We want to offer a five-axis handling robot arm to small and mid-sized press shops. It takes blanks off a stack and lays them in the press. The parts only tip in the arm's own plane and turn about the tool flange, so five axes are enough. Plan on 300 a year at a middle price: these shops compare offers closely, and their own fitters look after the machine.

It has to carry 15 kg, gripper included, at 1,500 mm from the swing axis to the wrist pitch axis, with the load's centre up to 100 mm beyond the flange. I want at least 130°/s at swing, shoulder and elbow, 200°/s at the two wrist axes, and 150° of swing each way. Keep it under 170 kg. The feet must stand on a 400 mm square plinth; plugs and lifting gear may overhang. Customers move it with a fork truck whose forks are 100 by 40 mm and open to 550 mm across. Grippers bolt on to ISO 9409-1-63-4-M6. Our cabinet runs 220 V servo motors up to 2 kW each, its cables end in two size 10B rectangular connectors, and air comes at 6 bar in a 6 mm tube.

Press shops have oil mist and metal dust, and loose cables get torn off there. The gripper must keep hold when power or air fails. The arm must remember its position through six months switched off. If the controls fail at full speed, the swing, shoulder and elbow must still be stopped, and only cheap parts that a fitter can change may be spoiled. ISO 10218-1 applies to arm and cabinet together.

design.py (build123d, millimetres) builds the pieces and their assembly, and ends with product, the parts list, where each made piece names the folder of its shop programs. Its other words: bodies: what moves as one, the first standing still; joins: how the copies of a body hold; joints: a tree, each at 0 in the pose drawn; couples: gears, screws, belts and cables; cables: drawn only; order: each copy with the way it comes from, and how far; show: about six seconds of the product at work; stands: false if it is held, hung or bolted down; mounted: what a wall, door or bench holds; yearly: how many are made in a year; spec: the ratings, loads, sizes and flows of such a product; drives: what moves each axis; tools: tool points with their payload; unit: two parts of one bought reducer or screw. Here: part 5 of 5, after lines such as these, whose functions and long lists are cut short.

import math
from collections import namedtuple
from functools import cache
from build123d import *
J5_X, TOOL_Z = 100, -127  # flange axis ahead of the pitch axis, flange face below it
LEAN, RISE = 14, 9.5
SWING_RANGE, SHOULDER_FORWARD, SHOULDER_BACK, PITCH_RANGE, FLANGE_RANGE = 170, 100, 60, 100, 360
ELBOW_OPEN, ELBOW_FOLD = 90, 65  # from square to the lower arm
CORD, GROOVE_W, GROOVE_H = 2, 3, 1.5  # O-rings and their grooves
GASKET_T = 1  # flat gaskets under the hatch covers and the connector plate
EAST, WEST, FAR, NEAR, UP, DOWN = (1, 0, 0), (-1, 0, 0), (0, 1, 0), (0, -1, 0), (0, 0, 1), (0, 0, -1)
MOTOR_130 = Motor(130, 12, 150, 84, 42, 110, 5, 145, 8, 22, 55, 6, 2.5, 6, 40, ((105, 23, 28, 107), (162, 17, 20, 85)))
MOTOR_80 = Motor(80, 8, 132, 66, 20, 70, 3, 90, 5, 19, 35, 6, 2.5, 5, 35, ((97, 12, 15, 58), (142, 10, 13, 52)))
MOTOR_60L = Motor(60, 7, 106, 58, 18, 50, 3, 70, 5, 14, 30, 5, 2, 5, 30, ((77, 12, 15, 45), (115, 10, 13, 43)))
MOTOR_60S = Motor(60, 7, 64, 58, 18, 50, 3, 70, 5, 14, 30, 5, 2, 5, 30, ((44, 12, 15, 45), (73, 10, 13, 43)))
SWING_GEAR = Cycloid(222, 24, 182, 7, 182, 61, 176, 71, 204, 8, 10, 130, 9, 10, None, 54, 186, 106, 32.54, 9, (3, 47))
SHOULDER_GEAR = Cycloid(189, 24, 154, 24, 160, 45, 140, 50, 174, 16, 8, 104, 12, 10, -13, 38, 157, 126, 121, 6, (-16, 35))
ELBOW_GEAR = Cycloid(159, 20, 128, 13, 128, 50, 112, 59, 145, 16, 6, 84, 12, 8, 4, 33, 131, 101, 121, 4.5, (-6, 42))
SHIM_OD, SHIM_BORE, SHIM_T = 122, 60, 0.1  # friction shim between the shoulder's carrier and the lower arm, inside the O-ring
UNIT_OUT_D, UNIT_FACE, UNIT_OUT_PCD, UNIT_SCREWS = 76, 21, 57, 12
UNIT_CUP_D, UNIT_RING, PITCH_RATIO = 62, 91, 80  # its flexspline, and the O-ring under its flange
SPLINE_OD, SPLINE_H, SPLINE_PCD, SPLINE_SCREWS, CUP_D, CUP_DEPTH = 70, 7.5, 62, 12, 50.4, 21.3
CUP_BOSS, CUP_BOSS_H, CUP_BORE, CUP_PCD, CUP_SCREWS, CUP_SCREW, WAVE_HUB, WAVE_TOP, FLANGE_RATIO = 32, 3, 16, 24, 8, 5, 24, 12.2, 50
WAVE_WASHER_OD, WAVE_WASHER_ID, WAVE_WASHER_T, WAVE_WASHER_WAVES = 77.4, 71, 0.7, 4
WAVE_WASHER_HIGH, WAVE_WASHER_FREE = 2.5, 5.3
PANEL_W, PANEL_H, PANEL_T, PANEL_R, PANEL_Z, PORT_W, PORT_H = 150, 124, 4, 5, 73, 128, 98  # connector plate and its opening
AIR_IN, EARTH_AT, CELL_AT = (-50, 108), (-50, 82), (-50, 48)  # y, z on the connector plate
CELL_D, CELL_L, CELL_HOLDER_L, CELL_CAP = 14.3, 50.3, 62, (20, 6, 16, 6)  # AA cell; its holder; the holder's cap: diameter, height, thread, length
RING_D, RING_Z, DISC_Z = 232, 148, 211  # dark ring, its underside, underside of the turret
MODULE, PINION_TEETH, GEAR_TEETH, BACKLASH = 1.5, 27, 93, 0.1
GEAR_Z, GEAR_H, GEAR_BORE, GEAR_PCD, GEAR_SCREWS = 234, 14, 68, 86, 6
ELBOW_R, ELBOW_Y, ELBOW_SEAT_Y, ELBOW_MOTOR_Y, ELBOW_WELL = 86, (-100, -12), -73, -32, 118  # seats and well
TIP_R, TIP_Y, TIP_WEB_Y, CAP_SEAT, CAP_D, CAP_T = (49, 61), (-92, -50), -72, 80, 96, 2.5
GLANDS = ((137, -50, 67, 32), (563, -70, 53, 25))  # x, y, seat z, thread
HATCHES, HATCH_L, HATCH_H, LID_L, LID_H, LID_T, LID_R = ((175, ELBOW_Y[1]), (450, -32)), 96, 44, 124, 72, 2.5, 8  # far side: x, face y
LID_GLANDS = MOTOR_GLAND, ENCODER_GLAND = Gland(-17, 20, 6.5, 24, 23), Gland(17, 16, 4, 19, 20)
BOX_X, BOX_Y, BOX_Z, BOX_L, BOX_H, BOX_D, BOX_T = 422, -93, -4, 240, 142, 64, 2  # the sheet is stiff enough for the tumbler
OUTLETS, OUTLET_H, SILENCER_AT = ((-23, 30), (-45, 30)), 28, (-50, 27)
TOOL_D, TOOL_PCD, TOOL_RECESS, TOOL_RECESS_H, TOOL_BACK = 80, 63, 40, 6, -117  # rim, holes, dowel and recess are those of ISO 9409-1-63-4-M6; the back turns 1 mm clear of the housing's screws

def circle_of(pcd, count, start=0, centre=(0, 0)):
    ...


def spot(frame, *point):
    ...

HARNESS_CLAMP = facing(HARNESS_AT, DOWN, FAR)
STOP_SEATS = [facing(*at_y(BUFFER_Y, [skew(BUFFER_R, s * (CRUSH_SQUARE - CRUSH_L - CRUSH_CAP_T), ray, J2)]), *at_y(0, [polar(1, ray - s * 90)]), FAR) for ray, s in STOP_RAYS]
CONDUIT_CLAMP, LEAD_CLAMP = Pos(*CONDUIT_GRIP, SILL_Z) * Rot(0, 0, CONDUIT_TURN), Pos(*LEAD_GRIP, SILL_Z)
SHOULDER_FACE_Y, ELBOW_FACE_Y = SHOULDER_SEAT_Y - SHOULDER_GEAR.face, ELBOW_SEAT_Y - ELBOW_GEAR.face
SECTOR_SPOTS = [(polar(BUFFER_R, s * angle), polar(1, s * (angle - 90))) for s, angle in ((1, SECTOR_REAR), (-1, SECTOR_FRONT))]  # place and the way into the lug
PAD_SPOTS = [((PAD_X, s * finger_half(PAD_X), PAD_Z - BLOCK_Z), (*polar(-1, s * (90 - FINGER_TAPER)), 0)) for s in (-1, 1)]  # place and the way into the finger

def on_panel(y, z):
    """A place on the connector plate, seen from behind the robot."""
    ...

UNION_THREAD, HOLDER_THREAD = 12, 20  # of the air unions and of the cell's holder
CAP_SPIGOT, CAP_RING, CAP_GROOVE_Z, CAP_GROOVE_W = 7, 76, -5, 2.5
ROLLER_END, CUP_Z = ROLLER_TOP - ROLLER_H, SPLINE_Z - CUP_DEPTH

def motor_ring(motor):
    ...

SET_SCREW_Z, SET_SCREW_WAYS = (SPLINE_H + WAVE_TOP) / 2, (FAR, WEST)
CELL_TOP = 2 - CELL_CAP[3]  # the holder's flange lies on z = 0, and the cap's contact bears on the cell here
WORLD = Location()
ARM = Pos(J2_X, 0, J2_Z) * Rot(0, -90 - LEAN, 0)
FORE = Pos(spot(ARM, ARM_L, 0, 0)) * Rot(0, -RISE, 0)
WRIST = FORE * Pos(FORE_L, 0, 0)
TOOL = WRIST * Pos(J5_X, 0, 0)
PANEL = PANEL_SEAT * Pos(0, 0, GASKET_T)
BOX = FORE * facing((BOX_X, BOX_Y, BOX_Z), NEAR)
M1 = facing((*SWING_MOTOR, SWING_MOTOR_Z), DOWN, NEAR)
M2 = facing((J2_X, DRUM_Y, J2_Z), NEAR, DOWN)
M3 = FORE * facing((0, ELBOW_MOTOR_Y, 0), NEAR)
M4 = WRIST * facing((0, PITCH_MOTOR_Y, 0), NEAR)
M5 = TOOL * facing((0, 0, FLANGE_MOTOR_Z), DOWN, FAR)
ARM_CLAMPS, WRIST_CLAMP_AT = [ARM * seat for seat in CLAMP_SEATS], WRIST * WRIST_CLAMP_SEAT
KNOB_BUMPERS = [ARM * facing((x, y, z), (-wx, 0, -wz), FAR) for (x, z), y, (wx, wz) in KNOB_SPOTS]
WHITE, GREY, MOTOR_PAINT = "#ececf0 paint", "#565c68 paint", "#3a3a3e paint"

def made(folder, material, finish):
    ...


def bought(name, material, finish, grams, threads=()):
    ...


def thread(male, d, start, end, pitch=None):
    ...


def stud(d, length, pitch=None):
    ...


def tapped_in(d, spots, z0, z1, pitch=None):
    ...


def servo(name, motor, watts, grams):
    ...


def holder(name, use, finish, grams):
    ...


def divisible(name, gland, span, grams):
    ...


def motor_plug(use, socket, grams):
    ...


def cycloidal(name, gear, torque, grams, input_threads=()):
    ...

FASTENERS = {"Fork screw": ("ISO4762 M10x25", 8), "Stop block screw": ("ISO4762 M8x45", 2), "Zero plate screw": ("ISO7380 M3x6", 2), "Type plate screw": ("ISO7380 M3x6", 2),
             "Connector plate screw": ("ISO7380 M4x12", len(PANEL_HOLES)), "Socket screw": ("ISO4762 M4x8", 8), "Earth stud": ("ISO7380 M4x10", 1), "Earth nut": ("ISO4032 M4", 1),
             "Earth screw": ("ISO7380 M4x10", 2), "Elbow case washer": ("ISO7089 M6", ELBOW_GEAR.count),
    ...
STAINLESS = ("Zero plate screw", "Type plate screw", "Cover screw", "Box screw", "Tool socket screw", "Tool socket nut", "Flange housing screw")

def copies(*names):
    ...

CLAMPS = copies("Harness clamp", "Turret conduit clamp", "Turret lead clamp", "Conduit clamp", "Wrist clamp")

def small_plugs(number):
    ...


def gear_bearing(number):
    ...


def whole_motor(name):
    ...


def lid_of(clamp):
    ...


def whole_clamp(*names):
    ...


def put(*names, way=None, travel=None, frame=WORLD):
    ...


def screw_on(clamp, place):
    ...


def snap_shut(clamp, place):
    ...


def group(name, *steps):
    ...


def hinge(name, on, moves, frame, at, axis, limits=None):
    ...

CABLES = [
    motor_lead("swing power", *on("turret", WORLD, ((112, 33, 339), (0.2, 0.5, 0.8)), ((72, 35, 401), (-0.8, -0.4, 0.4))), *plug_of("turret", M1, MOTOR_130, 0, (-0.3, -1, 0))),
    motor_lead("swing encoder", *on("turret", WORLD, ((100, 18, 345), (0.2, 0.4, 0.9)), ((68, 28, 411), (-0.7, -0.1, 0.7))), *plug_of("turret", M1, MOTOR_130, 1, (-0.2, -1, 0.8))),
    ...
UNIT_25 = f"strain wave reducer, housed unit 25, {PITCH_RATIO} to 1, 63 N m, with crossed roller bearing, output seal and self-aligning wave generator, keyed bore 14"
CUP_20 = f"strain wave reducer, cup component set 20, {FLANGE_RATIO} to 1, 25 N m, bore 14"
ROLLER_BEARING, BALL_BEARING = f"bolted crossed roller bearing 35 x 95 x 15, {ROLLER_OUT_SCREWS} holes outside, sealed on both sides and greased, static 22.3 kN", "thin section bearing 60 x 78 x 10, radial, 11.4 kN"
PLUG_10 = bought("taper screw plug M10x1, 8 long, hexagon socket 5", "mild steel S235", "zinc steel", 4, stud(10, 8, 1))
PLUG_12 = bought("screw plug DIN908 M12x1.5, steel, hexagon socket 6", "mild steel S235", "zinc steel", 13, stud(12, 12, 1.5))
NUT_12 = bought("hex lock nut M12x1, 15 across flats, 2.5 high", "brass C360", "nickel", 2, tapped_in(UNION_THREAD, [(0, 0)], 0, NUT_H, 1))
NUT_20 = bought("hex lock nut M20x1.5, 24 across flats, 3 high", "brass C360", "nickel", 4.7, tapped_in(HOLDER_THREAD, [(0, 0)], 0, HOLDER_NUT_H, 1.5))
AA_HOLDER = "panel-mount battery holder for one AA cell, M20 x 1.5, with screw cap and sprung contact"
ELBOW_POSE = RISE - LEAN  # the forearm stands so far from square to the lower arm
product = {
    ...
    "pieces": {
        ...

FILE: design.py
        "Wave spacer": made("wave_spacer", "steel C45", "blackened steel"), "Wave cap": made("wave_cap", "steel C45", "blackened steel"),
        "Clamp ring": made("clamp_ring", "structural steel S355", "blackened steel"), "Tool flange": made("tool_flange", "alloy steel 42CrMo4", "nickel"),
        **servo("Swing", MOTOR_130, 2000, 9000), **servo("Shoulder", MOTOR_130, 2000, 9000), **servo("Elbow", MOTOR_80, 1000, 3600),
        **servo("Pitch", MOTOR_60L, 400, 1600), **servo("Flange", MOTOR_60S, 200, 1100),
        **{f"{name} motor O-ring": {"bought": f"ORING {motor_ring(motor)}x{CORD}"} for name, motor in (("Swing", MOTOR_130), ("Shoulder", MOTOR_130), ("Elbow", MOTOR_80), ("Pitch", MOTOR_60L), ("Flange", MOTOR_60S))},
        **cycloidal("Swing", SWING_GEAR, 490, (3100, 9900, 1000, 300), tapped_in(6, circle_of(GEAR_PCD, GEAR_SCREWS), 0, -12)),
        **cycloidal("Shoulder", SHOULDER_GEAR, 784, (3300, 5790, 330, 105)), **cycloidal("Elbow", ELBOW_GEAR, 412, (2300, 3900, 170, 50)),
        "Pitch reducer housing": bought(UNIT_25, "alloy steel 42CrMo4", "grey steel", 1220), "Pitch housing O-ring": {"bought": f"ORING {UNIT_RING}x{CORD}"},
        "Pitch reducer output": bought(UNIT_25, "bearing steel 100Cr6", "bright steel", 620, tapped_in(4, circle_of(UNIT_OUT_PCD, UNIT_SCREWS), UNIT_FACE, UNIT_FACE - 10)),
        "Pitch reducer input": bought(UNIT_25, "bearing steel 100Cr6", "bright steel", 145),
        "Circular spline": bought(CUP_20, "cast iron", "grey steel", 130), "Flexspline": bought(CUP_20, "alloy steel 42CrMo4", "bright steel", 56),
        "Wave generator": bought(CUP_20, "bearing steel 100Cr6", "bright steel", 84,
                                 [thread(False, 3, (x * MOTOR_60S.shaft / 2, y * MOTOR_60S.shaft / 2, SET_SCREW_Z), (x * WAVE_HUB / 2, y * WAVE_HUB / 2, SET_SCREW_Z)) for x, y, _ in SET_SCREW_WAYS]),
        "Flange bearing outer": bought(ROLLER_BEARING, "bearing steel 100Cr6", "bright steel", 380), "Flange bearing inner": bought(ROLLER_BEARING, "bearing steel 100Cr6", "bright steel", 240),
        "Gear bearing outer": bought(BALL_BEARING, "bearing steel", "ground steel", 48.6), "Gear bearing inner": bought(BALL_BEARING, "bearing steel", "ground steel", 42.7),
        "Gear bearing balls": bought(BALL_BEARING, "steel balls in a brass cage", "brass", 11.9),
        "Wave washer": bought(f"wave spring washer for bearing 6812, {WAVE_WASHER_OD} x {WAVE_WASHER_ID} x {WAVE_WASHER_T}, free height {WAVE_WASHER_FREE}, 120 N", "spring steel", "bright steel", 4.1),
        "Main power plug": motor_plug("power and brake, 6 poles, 630 V 30 A", MOTOR_130.sockets[0], 60), "Main encoder plug": motor_plug("encoder, 7 poles, 60 V 3 A", MOTOR_130.sockets[1], 22),
        "Small power plug": motor_plug("power and brake, 6 poles, 630 V 16 A", MOTOR_80.sockets[0], 10), "Small encoder plug": motor_plug("encoder, 7 poles, 30 V 1.5 A", MOTOR_80.sockets[1], 7),
        "Sleeve seal": bought("rotary shaft seal 50 x 72 x 8, type A, nbr", "rubber NBR", "black rubber", 37),
        "Flange seal": bought("rotary shaft seal 35 x 52 x 5, type A, nbr", "rubber NBR", "black rubber", 12),
        "Flange housing O-ring": {"bought": f"ORING {SPLINE_OD}x{CORD}"}, "Wrist cover O-ring": {"bought": f"ORING {CAP_RING}x{CORD}"},
        "Cable bush": bought("flanged plain bush 40 x 44 x 30, flange 52, plastic", "PA6", "dark grey plastic", 13),
        "Box bush": bought("flanged plain bush 25 x 28 x 16.5, flange 35, plastic", "PA6", "dark grey plastic", 3.7),
        "Cover gasket": bought(f"flat gasket {LID_L} x {LID_H} x {GASKET_T}, NBR, cut to drawing", "rubber NBR", "black rubber", 5.5),
        "Connector gasket": bought(f"flat gasket {PANEL_W} x {PANEL_H} x {GASKET_T}, NBR, cut to drawing", "rubber NBR", "black rubber", 7.1),
        "Friction shim": bought(f"diamond-coated friction shim {SHIM_OD} x {SHIM_BORE} x {SHIM_T}, 12 holes of 11 mm on a 104 mm circle, friction at least 0.3", "spring steel", "nickel", 6),
        **holder("Harness clamp", "with rubber liner, for a 28 mm bundle", "black plastic", (15, 9)), **holder("Turret lead clamp", "with rubber liner, for a 21 mm bundle", "black plastic", (15, 7)),
        **holder("Turret conduit clamp", "with a strain relief insert for the leads, for 25 mm conduit", "#e6e6e6 plastic", (15, 8)),
        "Cell": bought("primary lithium cell ER14505, size AA, 3.6 V, 2400 mAh", "mild steel S235", "nickel", 18),
        "Cell holder": bought(AA_HOLDER, "PA6", "black plastic", 11, [thread(True, HOLDER_THREAD, (0, 0, 0), (0, 0, -11), 1.5), *tapped_in(CELL_CAP[2], [(0, 0)], 2, CELL_TOP - 2, 1)]),
        "Cell cap": bought(AA_HOLDER, "PA6", "black plastic", 4, stud(*CELL_CAP[2:], 1)), "Cell holder nut": NUT_20,
        "Earth terminal": bought("bare crimp ring terminal M4, 1.5-2.5 mm2", "copper", "tin", 0.7),
        "Earth lock washer": bought("toothed lock washer DIN6798 A 4.3, 8 x 0.5", "spring steel", "zinc steel", 0.2),
        "Pinion washer": bought("shaft end washer 6.6 x 30 x 3, steel", "steel C45", "blackened steel", 16),
        "Base grease plug": PLUG_12, "Grease cap": bought("push-in hole plug for a 20 mm hole, head 24, polyamide", "PA6", "#565c68 plastic", 1),
        "Swing grease plug": PLUG_10, "Elbow grease plug": PLUG_10, "Shoulder grease plug": PLUG_12, "Arm grease plug": {**PLUG_12, "finish": WHITE},
        "Plug sealing ring": bought("flat sealing ring DIN 7603 12 x 16 x 1.5, aluminium, for M12", "aluminium, annealed", "aluminium", 0.34),
        "Swing bumper": bought("polyurethane push-in bumper 18 x 5, stem for a 4 mm hole, 95 Shore A", "TPU", "black rubber", 1.6),
        "Arm bumper": bought("polyurethane stop buffer 15 x 8, M6 stud", "TPU", "#dcdce0 plastic", 6, stud(6, 10)),
        "Elbow bumper": bought("polyurethane stop buffer 25 x 15, 70 Shore D, 22 kN at 5 mm, M6 stud", "TPU", "#dcdce0 plastic", 14, stud(6, 10)),
        "Opening bumper": bought("polyurethane stop buffer 25 x 20, 95 Shore A, M6 stud", "TPU", "#dcdce0 plastic", 17, stud(6, 10)),
        **holder("Conduit clamp", "for 25 mm conduit", "#e6e6e6 plastic", (15, 8)),
        **holder("Wrist clamp", "with a strain relief insert for the leads, for 21 mm conduit", "#e6e6e6 plastic", (15, 7)),
        "Elbow gland": bought("divisible conduit gland M32 x 1.5 with strain relief, for 25 mm conduit, polyamide", "PA6", "#e6e6e6 plastic", 18, stud(GLANDS[0][3], 12, 1.5)),
        "Wrist guide": bought("divisible conduit gland M25 x 1.5 with strain relief, for 21 mm conduit, polyamide", "PA6", "#e6e6e6 plastic", 22, stud(GLANDS[1][3], 12, 1.5)),
        **divisible("Motor gland", MOTOR_GLAND, "6 to 12", (11, 4.7)), **divisible("Encoder gland", ENCODER_GLAND, "4 to 7", (7, 2.8)),
        "Power socket": bought("rectangular bulkhead connector, size 10B, two locking levers, modular, motor power and brakes, 400 V, 6 poles of 40 A and 20 of 16 A", "aluminium A380", "grey paint", 190),
        "Signal socket": bought("rectangular bulkhead connector, size 10B, two locking levers, 42 poles, encoders and tool, 250 V 10 A", "aluminium A380", "grey paint", 170),
        "Tool socket": bought("circular connector, four-hole flange, 8 poles, 60 V 4 A", "brass C360", "nickel", 45),
        "Air inlet": bought("push-in bulkhead union M12x1, 6 mm tube, short, 10 bar", "brass C360", "nickel", 20, stud(UNION_THREAD, 12, 1)),
        "Air outlet": bought("push-in bulkhead union M12x1, 6 mm tube, 10 bar", "brass C360", "nickel", 40, stud(UNION_THREAD, 12, 1)),
        "Silencer": bought("exhaust silencer 26 x 90, bulkhead M12x1, 6 mm tube", "acetal (POM)", "white plastic", 35, stud(UNION_THREAD, 12, 1)),
        "Inlet nut": NUT_12, "Box nut": NUT_12,
        "Valve": bought("pneumatic solenoid valve 5/2, two coils, detented, non-return valve in the supply, 6 mm push-in ports, 24 V DC 3 W", "aluminium 6061-T6", "aluminium", 190),
        **{name: {"bought": standard, **({"finish": "stainless steel"} if name in STAINLESS else {})} for name, (standard, _) in FASTENERS.items()},
    },
    "bodies": {
        "base": copies("Base"),
        "turret": copies("Turret", "Swing reducer case", "Swing main bearing", "Shoulder main bearing", "Swing case O-ring", "Swing ring", "Swing case screw", "Gear bearing outer-1", "Gear bearing balls-1", "Sleeve seal",
                         *whole_clamp("Turret conduit clamp", "Turret lead clamp"), "Wave washer", "Swing motor seal", "Shoulder motor seal", "Stop lug", "Stop lug screw", "Swing grease plug", "Shoulder grease plug", "Plug sealing ring-2",
                         "Swing motor", "Swing motor O-ring", "Swing motor screw", "Shoulder reducer case", "Shoulder case O-ring", "Shoulder case screw", "Shoulder motor", "Shoulder motor O-ring",
                         "Shoulder motor screw", "Swing brake", "Swing encoder", "Shoulder brake", "Shoulder encoder", "Main power plug", "Main encoder plug", "Crush tube", "Crush tube screw", "Crush cap"),
        "lower arm": copies("Lower arm", "Friction shim", "Shoulder reducer carrier", "Shoulder carrier O-ring", "Shoulder carrier screw", "Elbow reducer carrier", "Elbow carrier O-ring", "Elbow carrier screw",
                            "Arm grease plug", "Plug sealing ring-3", "Plug sealing ring-4", "Arm bumper", "Elbow bumper", "Opening bumper", *whole_clamp("Conduit clamp"), "Earth lock washer-3", "Earth terminal-3", "Earth screw-2"),
        "forearm": copies("Forearm", "Elbow reducer case", "Elbow main bearing", "Elbow case O-ring", "Elbow case washer", "Elbow case screw", "Elbow motor", "Elbow motor O-ring", "Elbow motor screw", "Elbow gland", "Wrist guide",
                          "Elbow motor seal", "Elbow grease plug", "Box bush", "Wrist cover O-ring",
                          "Elbow cover", "Forearm cover", "Cover gasket", "Cover screw", "Motor gland", "Motor gland nut", "Encoder gland", "Encoder gland nut", "Box plate", "Box plate screw", "Valve", "Valve screw", "Tool standoff", "Tool board",
                          "Tool board screw", "Box", "Box screw", "Air outlet", "Silencer", "Box nut", "Tool socket", "Tool socket screw", "Tool socket nut", "Wrist cover", "Pitch reducer output",
                          "Pitch output screw", "Elbow brake", "Elbow encoder", *small_plugs(1)),
        "wrist": copies("Wrist bracket", "Pitch reducer housing", "Pitch housing screw", "Pitch motor", "Pitch motor screw", *whole_clamp("Wrist clamp"), "Flange motor", "Flange motor O-ring", "Flange motor screw",
                        "Circular spline", "Spline screw", "Flange housing", "Flange housing O-ring", "Flange seal", "Flange bearing outer", "Flange housing screw",
                        "Pitch housing O-ring", "Pitch motor O-ring", "Pitch motor seal", "Flange motor seal", "Pitch brake", "Pitch encoder", "Flange brake", "Flange encoder", *small_plugs(2), *small_plugs(3)),
        "flange": copies("Tool flange", "Flange bearing inner", "Tool flange screw", "Flexspline", "Clamp ring", "Flexspline screw"),
        "centre gear": copies("Swing reducer input", "Centre gear", "Centre gear screw", "Gear bearing inner-1", "Gear bearing inner-2"),
        "swing rotor": copies("Swing motor rotor", "Swing pinion", "Pinion washer", "Pinion screw"),
        "shoulder rotor": copies("Shoulder motor rotor", "Shoulder reducer input", "Shoulder input screw"),
        "elbow rotor": copies("Elbow motor rotor", "Elbow reducer input", "Elbow input screw"),
        "pitch rotor": copies("Pitch motor rotor", "Pitch reducer input", "Wave spacer-2", "Wave cap-2", "Wave cap screw-2"),
        "flange rotor": copies("Flange motor rotor", "Wave generator", "Set screw", "Wave spacer-1", "Wave cap-1", "Wave cap screw-1"),
    },
    "joins": [["Cable sleeve-1", "Base-1", "press"], *[[copy, "Cable sleeve-1", "press"] for copy in copies("Cable bush")],
              *[[f"Gear bearing inner-{k}", "Swing reducer input-1", "press"] for k in (1, 2)],
              ["Sleeve seal-1", "Turret-1", "press"], ["Flange seal-1", "Flange housing-1", "press"], *[[lid_of(clamp), clamp, "snap"] for clamp in CLAMPS],
              ["Grease cap-1", "Base-1", "press"], *[[copy, "Stop block-1", "press"] for copy in copies("Swing bumper")],
              *[["Wrist cover O-ring-1", copy, "press"] for copy in copies("Wrist cover", "Forearm")], ["Box bush-1", "Forearm-1", "press"],
              *[[f"Crush cap-{k}", f"Crush tube-{k}", "press"] for k in (1, 2)],
              *[[copy, "Connector plate-1", "press"] for copy in copies("Battery standoff")], *[[copy, "Box plate-1", "press"] for copy in copies("Tool standoff")]],
    "joints": [
        hinge("swing", "base", "turret", WORLD, (0, 0, DISC_Z), UP, [-SWING_RANGE, SWING_RANGE]),
        hinge("shoulder", "turret", "lower arm", ARM, (0, SHOULDER_FACE_Y, 0), FAR, [LEAN - SHOULDER_BACK, LEAN + SHOULDER_FORWARD]),
        hinge("elbow", "lower arm", "forearm", FORE, (0, ELBOW_Y[0], 0), FAR, [ELBOW_POSE - ELBOW_OPEN, ELBOW_POSE + ELBOW_FOLD]),
        hinge("pitch", "forearm", "wrist", WRIST, (0, TIP_Y[1], 0), FAR, [-PITCH_RANGE, PITCH_RANGE]),
        hinge("flange", "wrist", "flange", TOOL, (0, 0, ROLLER_END), UP, [-FLANGE_RANGE, FLANGE_RANGE]),
        hinge("centre gear", "turret", "centre gear", WORLD, (0, 0, GEAR_Z), UP),
        hinge("swing rotor", "turret", "swing rotor", M1, (0, 0, 0), DOWN), hinge("shoulder rotor", "turret", "shoulder rotor", M2, (0, 0, 0), DOWN),
        hinge("elbow rotor", "forearm", "elbow rotor", M3, (0, 0, 0), DOWN), hinge("pitch rotor", "wrist", "pitch rotor", M4, (0, 0, 0), DOWN),
        hinge("flange rotor", "wrist", "flange rotor", M5, (0, 0, 0), DOWN),
    ],
    "couples": [
        {"follows": "centre gear", "drive": "swing", "ratio": SWING_GEAR.ratio, "between": ["Swing reducer input-1", "Swing reducer carrier-1"], "unit": True},
        {"follows": "swing rotor", "drive": "centre gear", "ratio": -GEAR_TEETH / PINION_TEETH, "between": ["Swing pinion-1", "Centre gear-1"]},
        {"follows": "shoulder rotor", "drive": "shoulder", "ratio": SHOULDER_GEAR.ratio, "between": ["Shoulder reducer input-1", "Shoulder reducer carrier-1"], "unit": True},
        {"follows": "elbow rotor", "drive": "elbow", "ratio": -ELBOW_GEAR.ratio, "between": ["Elbow reducer input-1", "Elbow reducer carrier-1"], "unit": True},
        {"follows": "pitch rotor", "drive": "pitch", "ratio": PITCH_RATIO, "between": ["Pitch reducer input-1", "Pitch reducer output-1"], "unit": True},
        {"follows": "flange rotor", "drive": "flange", "ratio": -FLANGE_RATIO, "between": ["Wave generator-1", "Flexspline-1"], "unit": True},
    ],
    # The lesser of the reducer's rating and motor torque x ratio x efficiency (0.8 cycloidal, 0.75 strain wave); speeds at 3000 rpm.
    "drives": [{"joint": name.lower(), "by": [f"{name} motor-1", f"{name} motor rotor-1"], "rated": rated, "peak": peak, "speed": speed, "brake": True}
               for name, rated, peak, speed in (("Swing", 490, 1225, 160), ("Shoulder", 615, 1850, 148), ("Elbow", 305, 920, 148), ("Pitch", 63, 137, 225), ("Flange", 23.8, 56, 360))],
    "tools": [{"on": "Tool flange-1", "at": spot(TOOL, 0, 0, TOOL_Z), "payload_kg": 15}],
    "cables": CABLES,
    "order": [
        # The base stands on an open stand, so that the swing carrier's screws and the harness clamp go in from below.
        put("Base"), put("Cable sleeve", way=UP, travel=40), group("stop", put("Stop block"), *[put(f"Swing bumper-{k + 1}", way=-Vector(way), travel=10) for k, (_, way) in enumerate(PAD_SPOTS)]),
        put("@stop", way=UP, travel=20), put("Stop block screw", way=UP, travel=55), put("Plug sealing ring-1", way=NEAR, travel=30),
        put("Base grease plug", "Type plate", way=NEAR, travel=30), put("Grease cap", "Type plate screw", way=NEAR, travel=20), put("Zero plate", way=EAST, travel=20), put("Zero plate screw", way=EAST, travel=20),
        put("Fork bracket left-2", "Fork bracket right-1", way=NEAR, travel=40), put("Fork bracket left-1", "Fork bracket right-2", way=FAR, travel=40),
        put(*copies("Fork screw")[:4], way=NEAR, travel=30), put(*copies("Fork screw")[4:], way=FAR, travel=30),
        group("centre gear", put("Swing reducer input"), put("Centre gear", way=UP, travel=40), put("Centre gear screw", way=UP, travel=30),
              put(*gear_bearing(1), way=UP, travel=20), put(*gear_bearing(2), way=DOWN, travel=20)),
        group("swing reducer", put("Swing reducer case", "Swing main bearing", "Swing reducer carrier"), put("@centre gear", way=UP, travel=40),
              put("Swing case O-ring", way=UP, travel=70), put("Swing carrier O-ring", way=DOWN, travel=10)),

        group("turret", put("Turret"), *[put(f"{name}-{k + 1}", way=UP, travel=travel, frame=seat) for k, seat in enumerate(STOP_SEATS) for name, travel in (("Crush tube", 10), ("Crush tube screw", 45), ("Crush cap", 10))],
              put("Sleeve seal", way=DOWN, travel=70), put("Wave washer", way=DOWN, travel=60), put("@swing reducer", way=DOWN, travel=70), put("Swing ring", way=DOWN, travel=80),
              put("Stop lug", way=EAST, travel=25), put("Stop lug screw", way=FAR, travel=70), put("Swing case screw", way=DOWN, travel=80),  # the lug clocks the ring before its screws are tightened
              put("Plug sealing ring-2", way=FAR, travel=20), put("Shoulder grease plug", way=FAR, travel=20), put("Swing grease plug", way=UP, travel=20)),
        put("@turret", way=UP, travel=170), put("Swing carrier screw", way=DOWN, travel=60),
        put("Cable bush-2", way=UP, travel=35), *screw_on("Turret conduit clamp-1", CONDUIT_CLAMP), *screw_on("Turret lead clamp-1", LEAD_CLAMP),
        put("Cable bush-1", "Earth lock washer-2", way=DOWN, travel=35), *screw_on("Harness clamp-1", HARNESS_CLAMP), put("Earth terminal-2", way=DOWN, travel=15), put("Earth screw-1", way=DOWN, travel=15),
        group("swing motor", put(*whole_motor("Swing")), put("Swing motor O-ring", way=DOWN, travel=60), put("Swing pinion", way=DOWN, travel=60), put("Pinion washer", way=DOWN, travel=10),
              put("Pinion screw", way=DOWN, travel=25)),
        put("@swing motor", way=UP, travel=80), put("Swing motor screw", way=UP, travel=190), put("Main power plug-1", "Main encoder plug-1", way=EAST, travel=14, frame=M1),
        *[group(f"{name.lower()} reducer", put(f"{name} reducer case", f"{name} main bearing", f"{name} reducer carrier"), put(f"{name} case O-ring", way=FAR, travel=40), put(f"{name} carrier O-ring", way=NEAR, travel=10))
          for name in ("Shoulder", "Elbow")],
        *[group(f"{name.lower()} motor", put(*whole_motor(name)), put(f"{name} motor O-ring", way=NEAR, travel=60), put(f"{name} reducer input", way=NEAR, travel=60), put(f"{name} input screw", way=NEAR, travel=45))
          for name in ("Shoulder", "Elbow")],
        group("lower arm", put("Lower arm"), *[put(f"Arm bumper-{k + 1}", way=(-wx, 0, -wz), travel=14, frame=ARM) for k, (_, (wx, wz)) in enumerate(SECTOR_SPOTS)],
              *[put(name, way=UP, travel=14, frame=place) for name, place in zip(("Elbow bumper", "Opening bumper"), KNOB_BUMPERS)],
              put("Friction shim", way=FAR, travel=60), put("@shoulder reducer", "@elbow reducer", way=FAR, travel=60), put("Shoulder carrier screw", "Elbow carrier screw", way=FAR, travel=100)),
        put("@lower arm", way=NEAR, travel=100), put("Shoulder case screw", way=FAR, travel=85), put("@shoulder motor", way=FAR, travel=100), put("Shoulder motor screw", way=FAR, travel=190),
        put("Main power plug-2", "Main encoder plug-2", way=EAST, travel=14, frame=M2),
        group("forearm", put("Forearm"), put("Elbow gland", "Wrist guide", "Elbow grease plug", way=UP, travel=20, frame=FORE)),
        put("@forearm", way=FAR, travel=60), put("Elbow case washer", way=FAR, travel=25), put("Elbow case screw", way=FAR, travel=85), put("@elbow motor", way=FAR, travel=100), put("Elbow motor screw", way=FAR, travel=170),
        put(*small_plugs(1), way=EAST, travel=12, frame=M3), put("Plug sealing ring-3", "Plug sealing ring-4", way=NEAR, travel=80), put("Arm grease plug", "Earth lock washer-3", way=NEAR, travel=80),
        put("Earth terminal-3", way=NEAR, travel=60), put("Earth screw-2", way=NEAR, travel=60), *screw_on("Conduit clamp-1", ARM_CLAMPS[0]), *screw_on("Conduit clamp-2", ARM_CLAMPS[1]),
        group("flange", put("Tool flange"), put("Flange bearing inner", "Flange bearing outer", way=UP, travel=30, frame=WRIST), put("Tool flange screw", way=UP, travel=30, frame=WRIST)),
        group("flange housing", put("Flange housing"), put("Flange seal", "Flange housing O-ring", way=UP, travel=40, frame=WRIST), put("@flange", way=DOWN, travel=20, frame=WRIST),
              put("Circular spline", "Flexspline", way=UP, travel=40, frame=WRIST), put("Spline screw", "Clamp ring", way=UP, travel=40, frame=WRIST), put("Flexspline screw", way=UP, travel=45, frame=WRIST)),
        group("flange motor", put(*whole_motor("Flange")), put("Flange motor O-ring", "Wave spacer-1", way=DOWN, travel=35, frame=WRIST), put("Wave generator", way=DOWN, travel=25, frame=WRIST),
              put("Wave cap-1", way=DOWN, travel=10, frame=WRIST), put("Wave cap screw-1", way=DOWN, travel=15, frame=WRIST),
              put("Set screw-1", way=WEST, travel=10, frame=WRIST), put("Set screw-2", way=NEAR, travel=10, frame=WRIST)),
        group("pitch motor", put(*whole_motor("Pitch")), put("Pitch motor O-ring", way=NEAR, travel=35)),
        group("pitch reducer", put("Pitch reducer housing", "Pitch reducer output"), put("Pitch housing O-ring", way=FAR, travel=35)),
        group("wrist", put("Wrist bracket"), put("@flange housing", way=DOWN, travel=20, frame=WRIST), put("Flange housing screw", way=DOWN, travel=65, frame=WRIST),
              put("@flange motor", way=UP, travel=120, frame=WRIST), put("Flange motor screw", way=UP, travel=90, frame=WRIST), *screw_on("Wrist clamp-1", WRIST_CLAMP_AT),
              put("@pitch motor", way=FAR, travel=40), put("Pitch motor screw", way=FAR, travel=130),
              *[put(name, way=NEAR, travel=55) for name in ("Wave spacer-2", "Pitch reducer input", "Wave cap-2", "Wave cap screw-2")],
              put("@pitch reducer", way=NEAR, travel=60), put("Pitch housing screw", way=NEAR, travel=30),
              put(*small_plugs(2), way=EAST, travel=12, frame=M4), put(*small_plugs(3), way=EAST, travel=12, frame=M5)),
        put("@wrist", way=FAR, travel=30), put("Pitch output screw", way=NEAR, travel=45),
        group("wrist cover", put("Wrist cover"), put("Wrist cover O-ring", way=FAR, travel=10)), put("@wrist cover", way=NEAR, travel=15),
        put("Box bush", way=NEAR, travel=20),
        # The harness is laid in, and the clamps' lids are snapped on.
        *[snap_shut(clamp, place) for clamp, place in zip(CLAMPS, (HARNESS_CLAMP, CONDUIT_CLAMP, LEAD_CLAMP, *ARM_CLAMPS, WRIST_CLAMP_AT)) if place is not LEAD_CLAMP],
        {**put("Turret lead clamp lid"), "path": [[0, 0, 32], [-200, 0, 0]]},  # from behind, between the wall and the swing motor
        group("box plate", put("Box plate"), put("Tool standoff", way=FAR, travel=14), put("Tool board", "Valve", way=NEAR, travel=25), put("Tool board screw", "Valve screw", way=NEAR, travel=25),
              put("Air outlet", "Tool socket", way=UP, travel=20, frame=FORE), put("Silencer", way=WEST, travel=20, frame=FORE),
              put("Box nut-1", "Box nut-2", "Tool socket screw", way=DOWN, travel=24, frame=FORE), put("Box nut-3", way=EAST, travel=14, frame=FORE), put("Tool socket nut", way=UP, travel=20, frame=FORE)),
        put("@box plate", way=NEAR, travel=20), put("Box plate screw", way=NEAR, travel=20),
        put("Box", way=NEAR, travel=70), put("Box screw-1", "Box screw-2", way=UP, travel=12, frame=FORE), put("Box screw-3", "Box screw-4", way=WEST, travel=12, frame=FORE),
        group("elbow cover", put("Elbow cover"), put("Motor gland", "Encoder gland", way=FAR, travel=15), put("Motor gland nut", "Encoder gland nut", way=NEAR, travel=10)),
        put("Cover gasket", way=FAR, travel=20), put("@elbow cover", "Forearm cover", way=FAR, travel=20), put("Cover screw", way=FAR, travel=15),
        group("connector plate", put("Connector plate"), put("Battery standoff", way=WEST, travel=20), put("Power socket", "Signal socket", "Air inlet", "Earth stud", way=WEST, travel=20), put("Socket screw", way=WEST, travel=35),
              put("Cell holder", way=WEST, travel=70), put("Cell holder nut", way=EAST, travel=65),
              put("Inlet nut", "Earth lock washer-1", "Battery board", way=EAST, travel=20), put("Earth terminal-1", "Battery board screw", way=EAST, travel=14),
              put("Earth nut", way=EAST, travel=10)),
        put("Connector gasket", way=WEST, travel=70), put("@connector plate", way=WEST, travel=70), put("Connector plate screw", way=WEST, travel=15), put("Cell", way=WEST, travel=65), put("Cell cap", way=WEST, travel=12),
    ],
    "show": [{"move": {"swing": -55, "shoulder": 50, "elbow": 5, "pitch": -45.5, "flange": -55}, "seconds": 1.3},
             {"move": {"shoulder": 68, "elbow": 2, "pitch": -60.5}, "seconds": 0.7},
             {"move": {"shoulder": 25, "elbow": 0, "pitch": -15.5}, "seconds": 0.9},
             {"move": {"swing": 120, "shoulder": 35, "elbow": 10, "pitch": -35.5, "flange": 310}, "seconds": 1.6},
             {"move": {"shoulder": 66, "elbow": -36, "pitch": -20.5}, "seconds": 0.9},
             {"move": {"swing": 0, "shoulder": 0, "elbow": 0, "pitch": 0, "flange": 0}, "seconds": 1.5}],
    "stands": False,
    "mounted": ["Base-1"],
    "spec": {"grams": 150000,
             "flows": [{"of": "air", "bar": 6, "in": spot(PANEL, *on_panel(*AIR_IN), PANEL_T + 8), "out": spot(BOX, OUTLETS[0][0], BOX_H / 2 + 20, OUTLETS[0][1]), "bore": 4}],
             "mates": [["Tool flange-1", f"PCD {TOOL_PCD}"]],
             "loads": [{"on": "Tool flange-1", "newtons": 300, "way": [0, 0, -1]}]},  # the payload at twice gravity
}
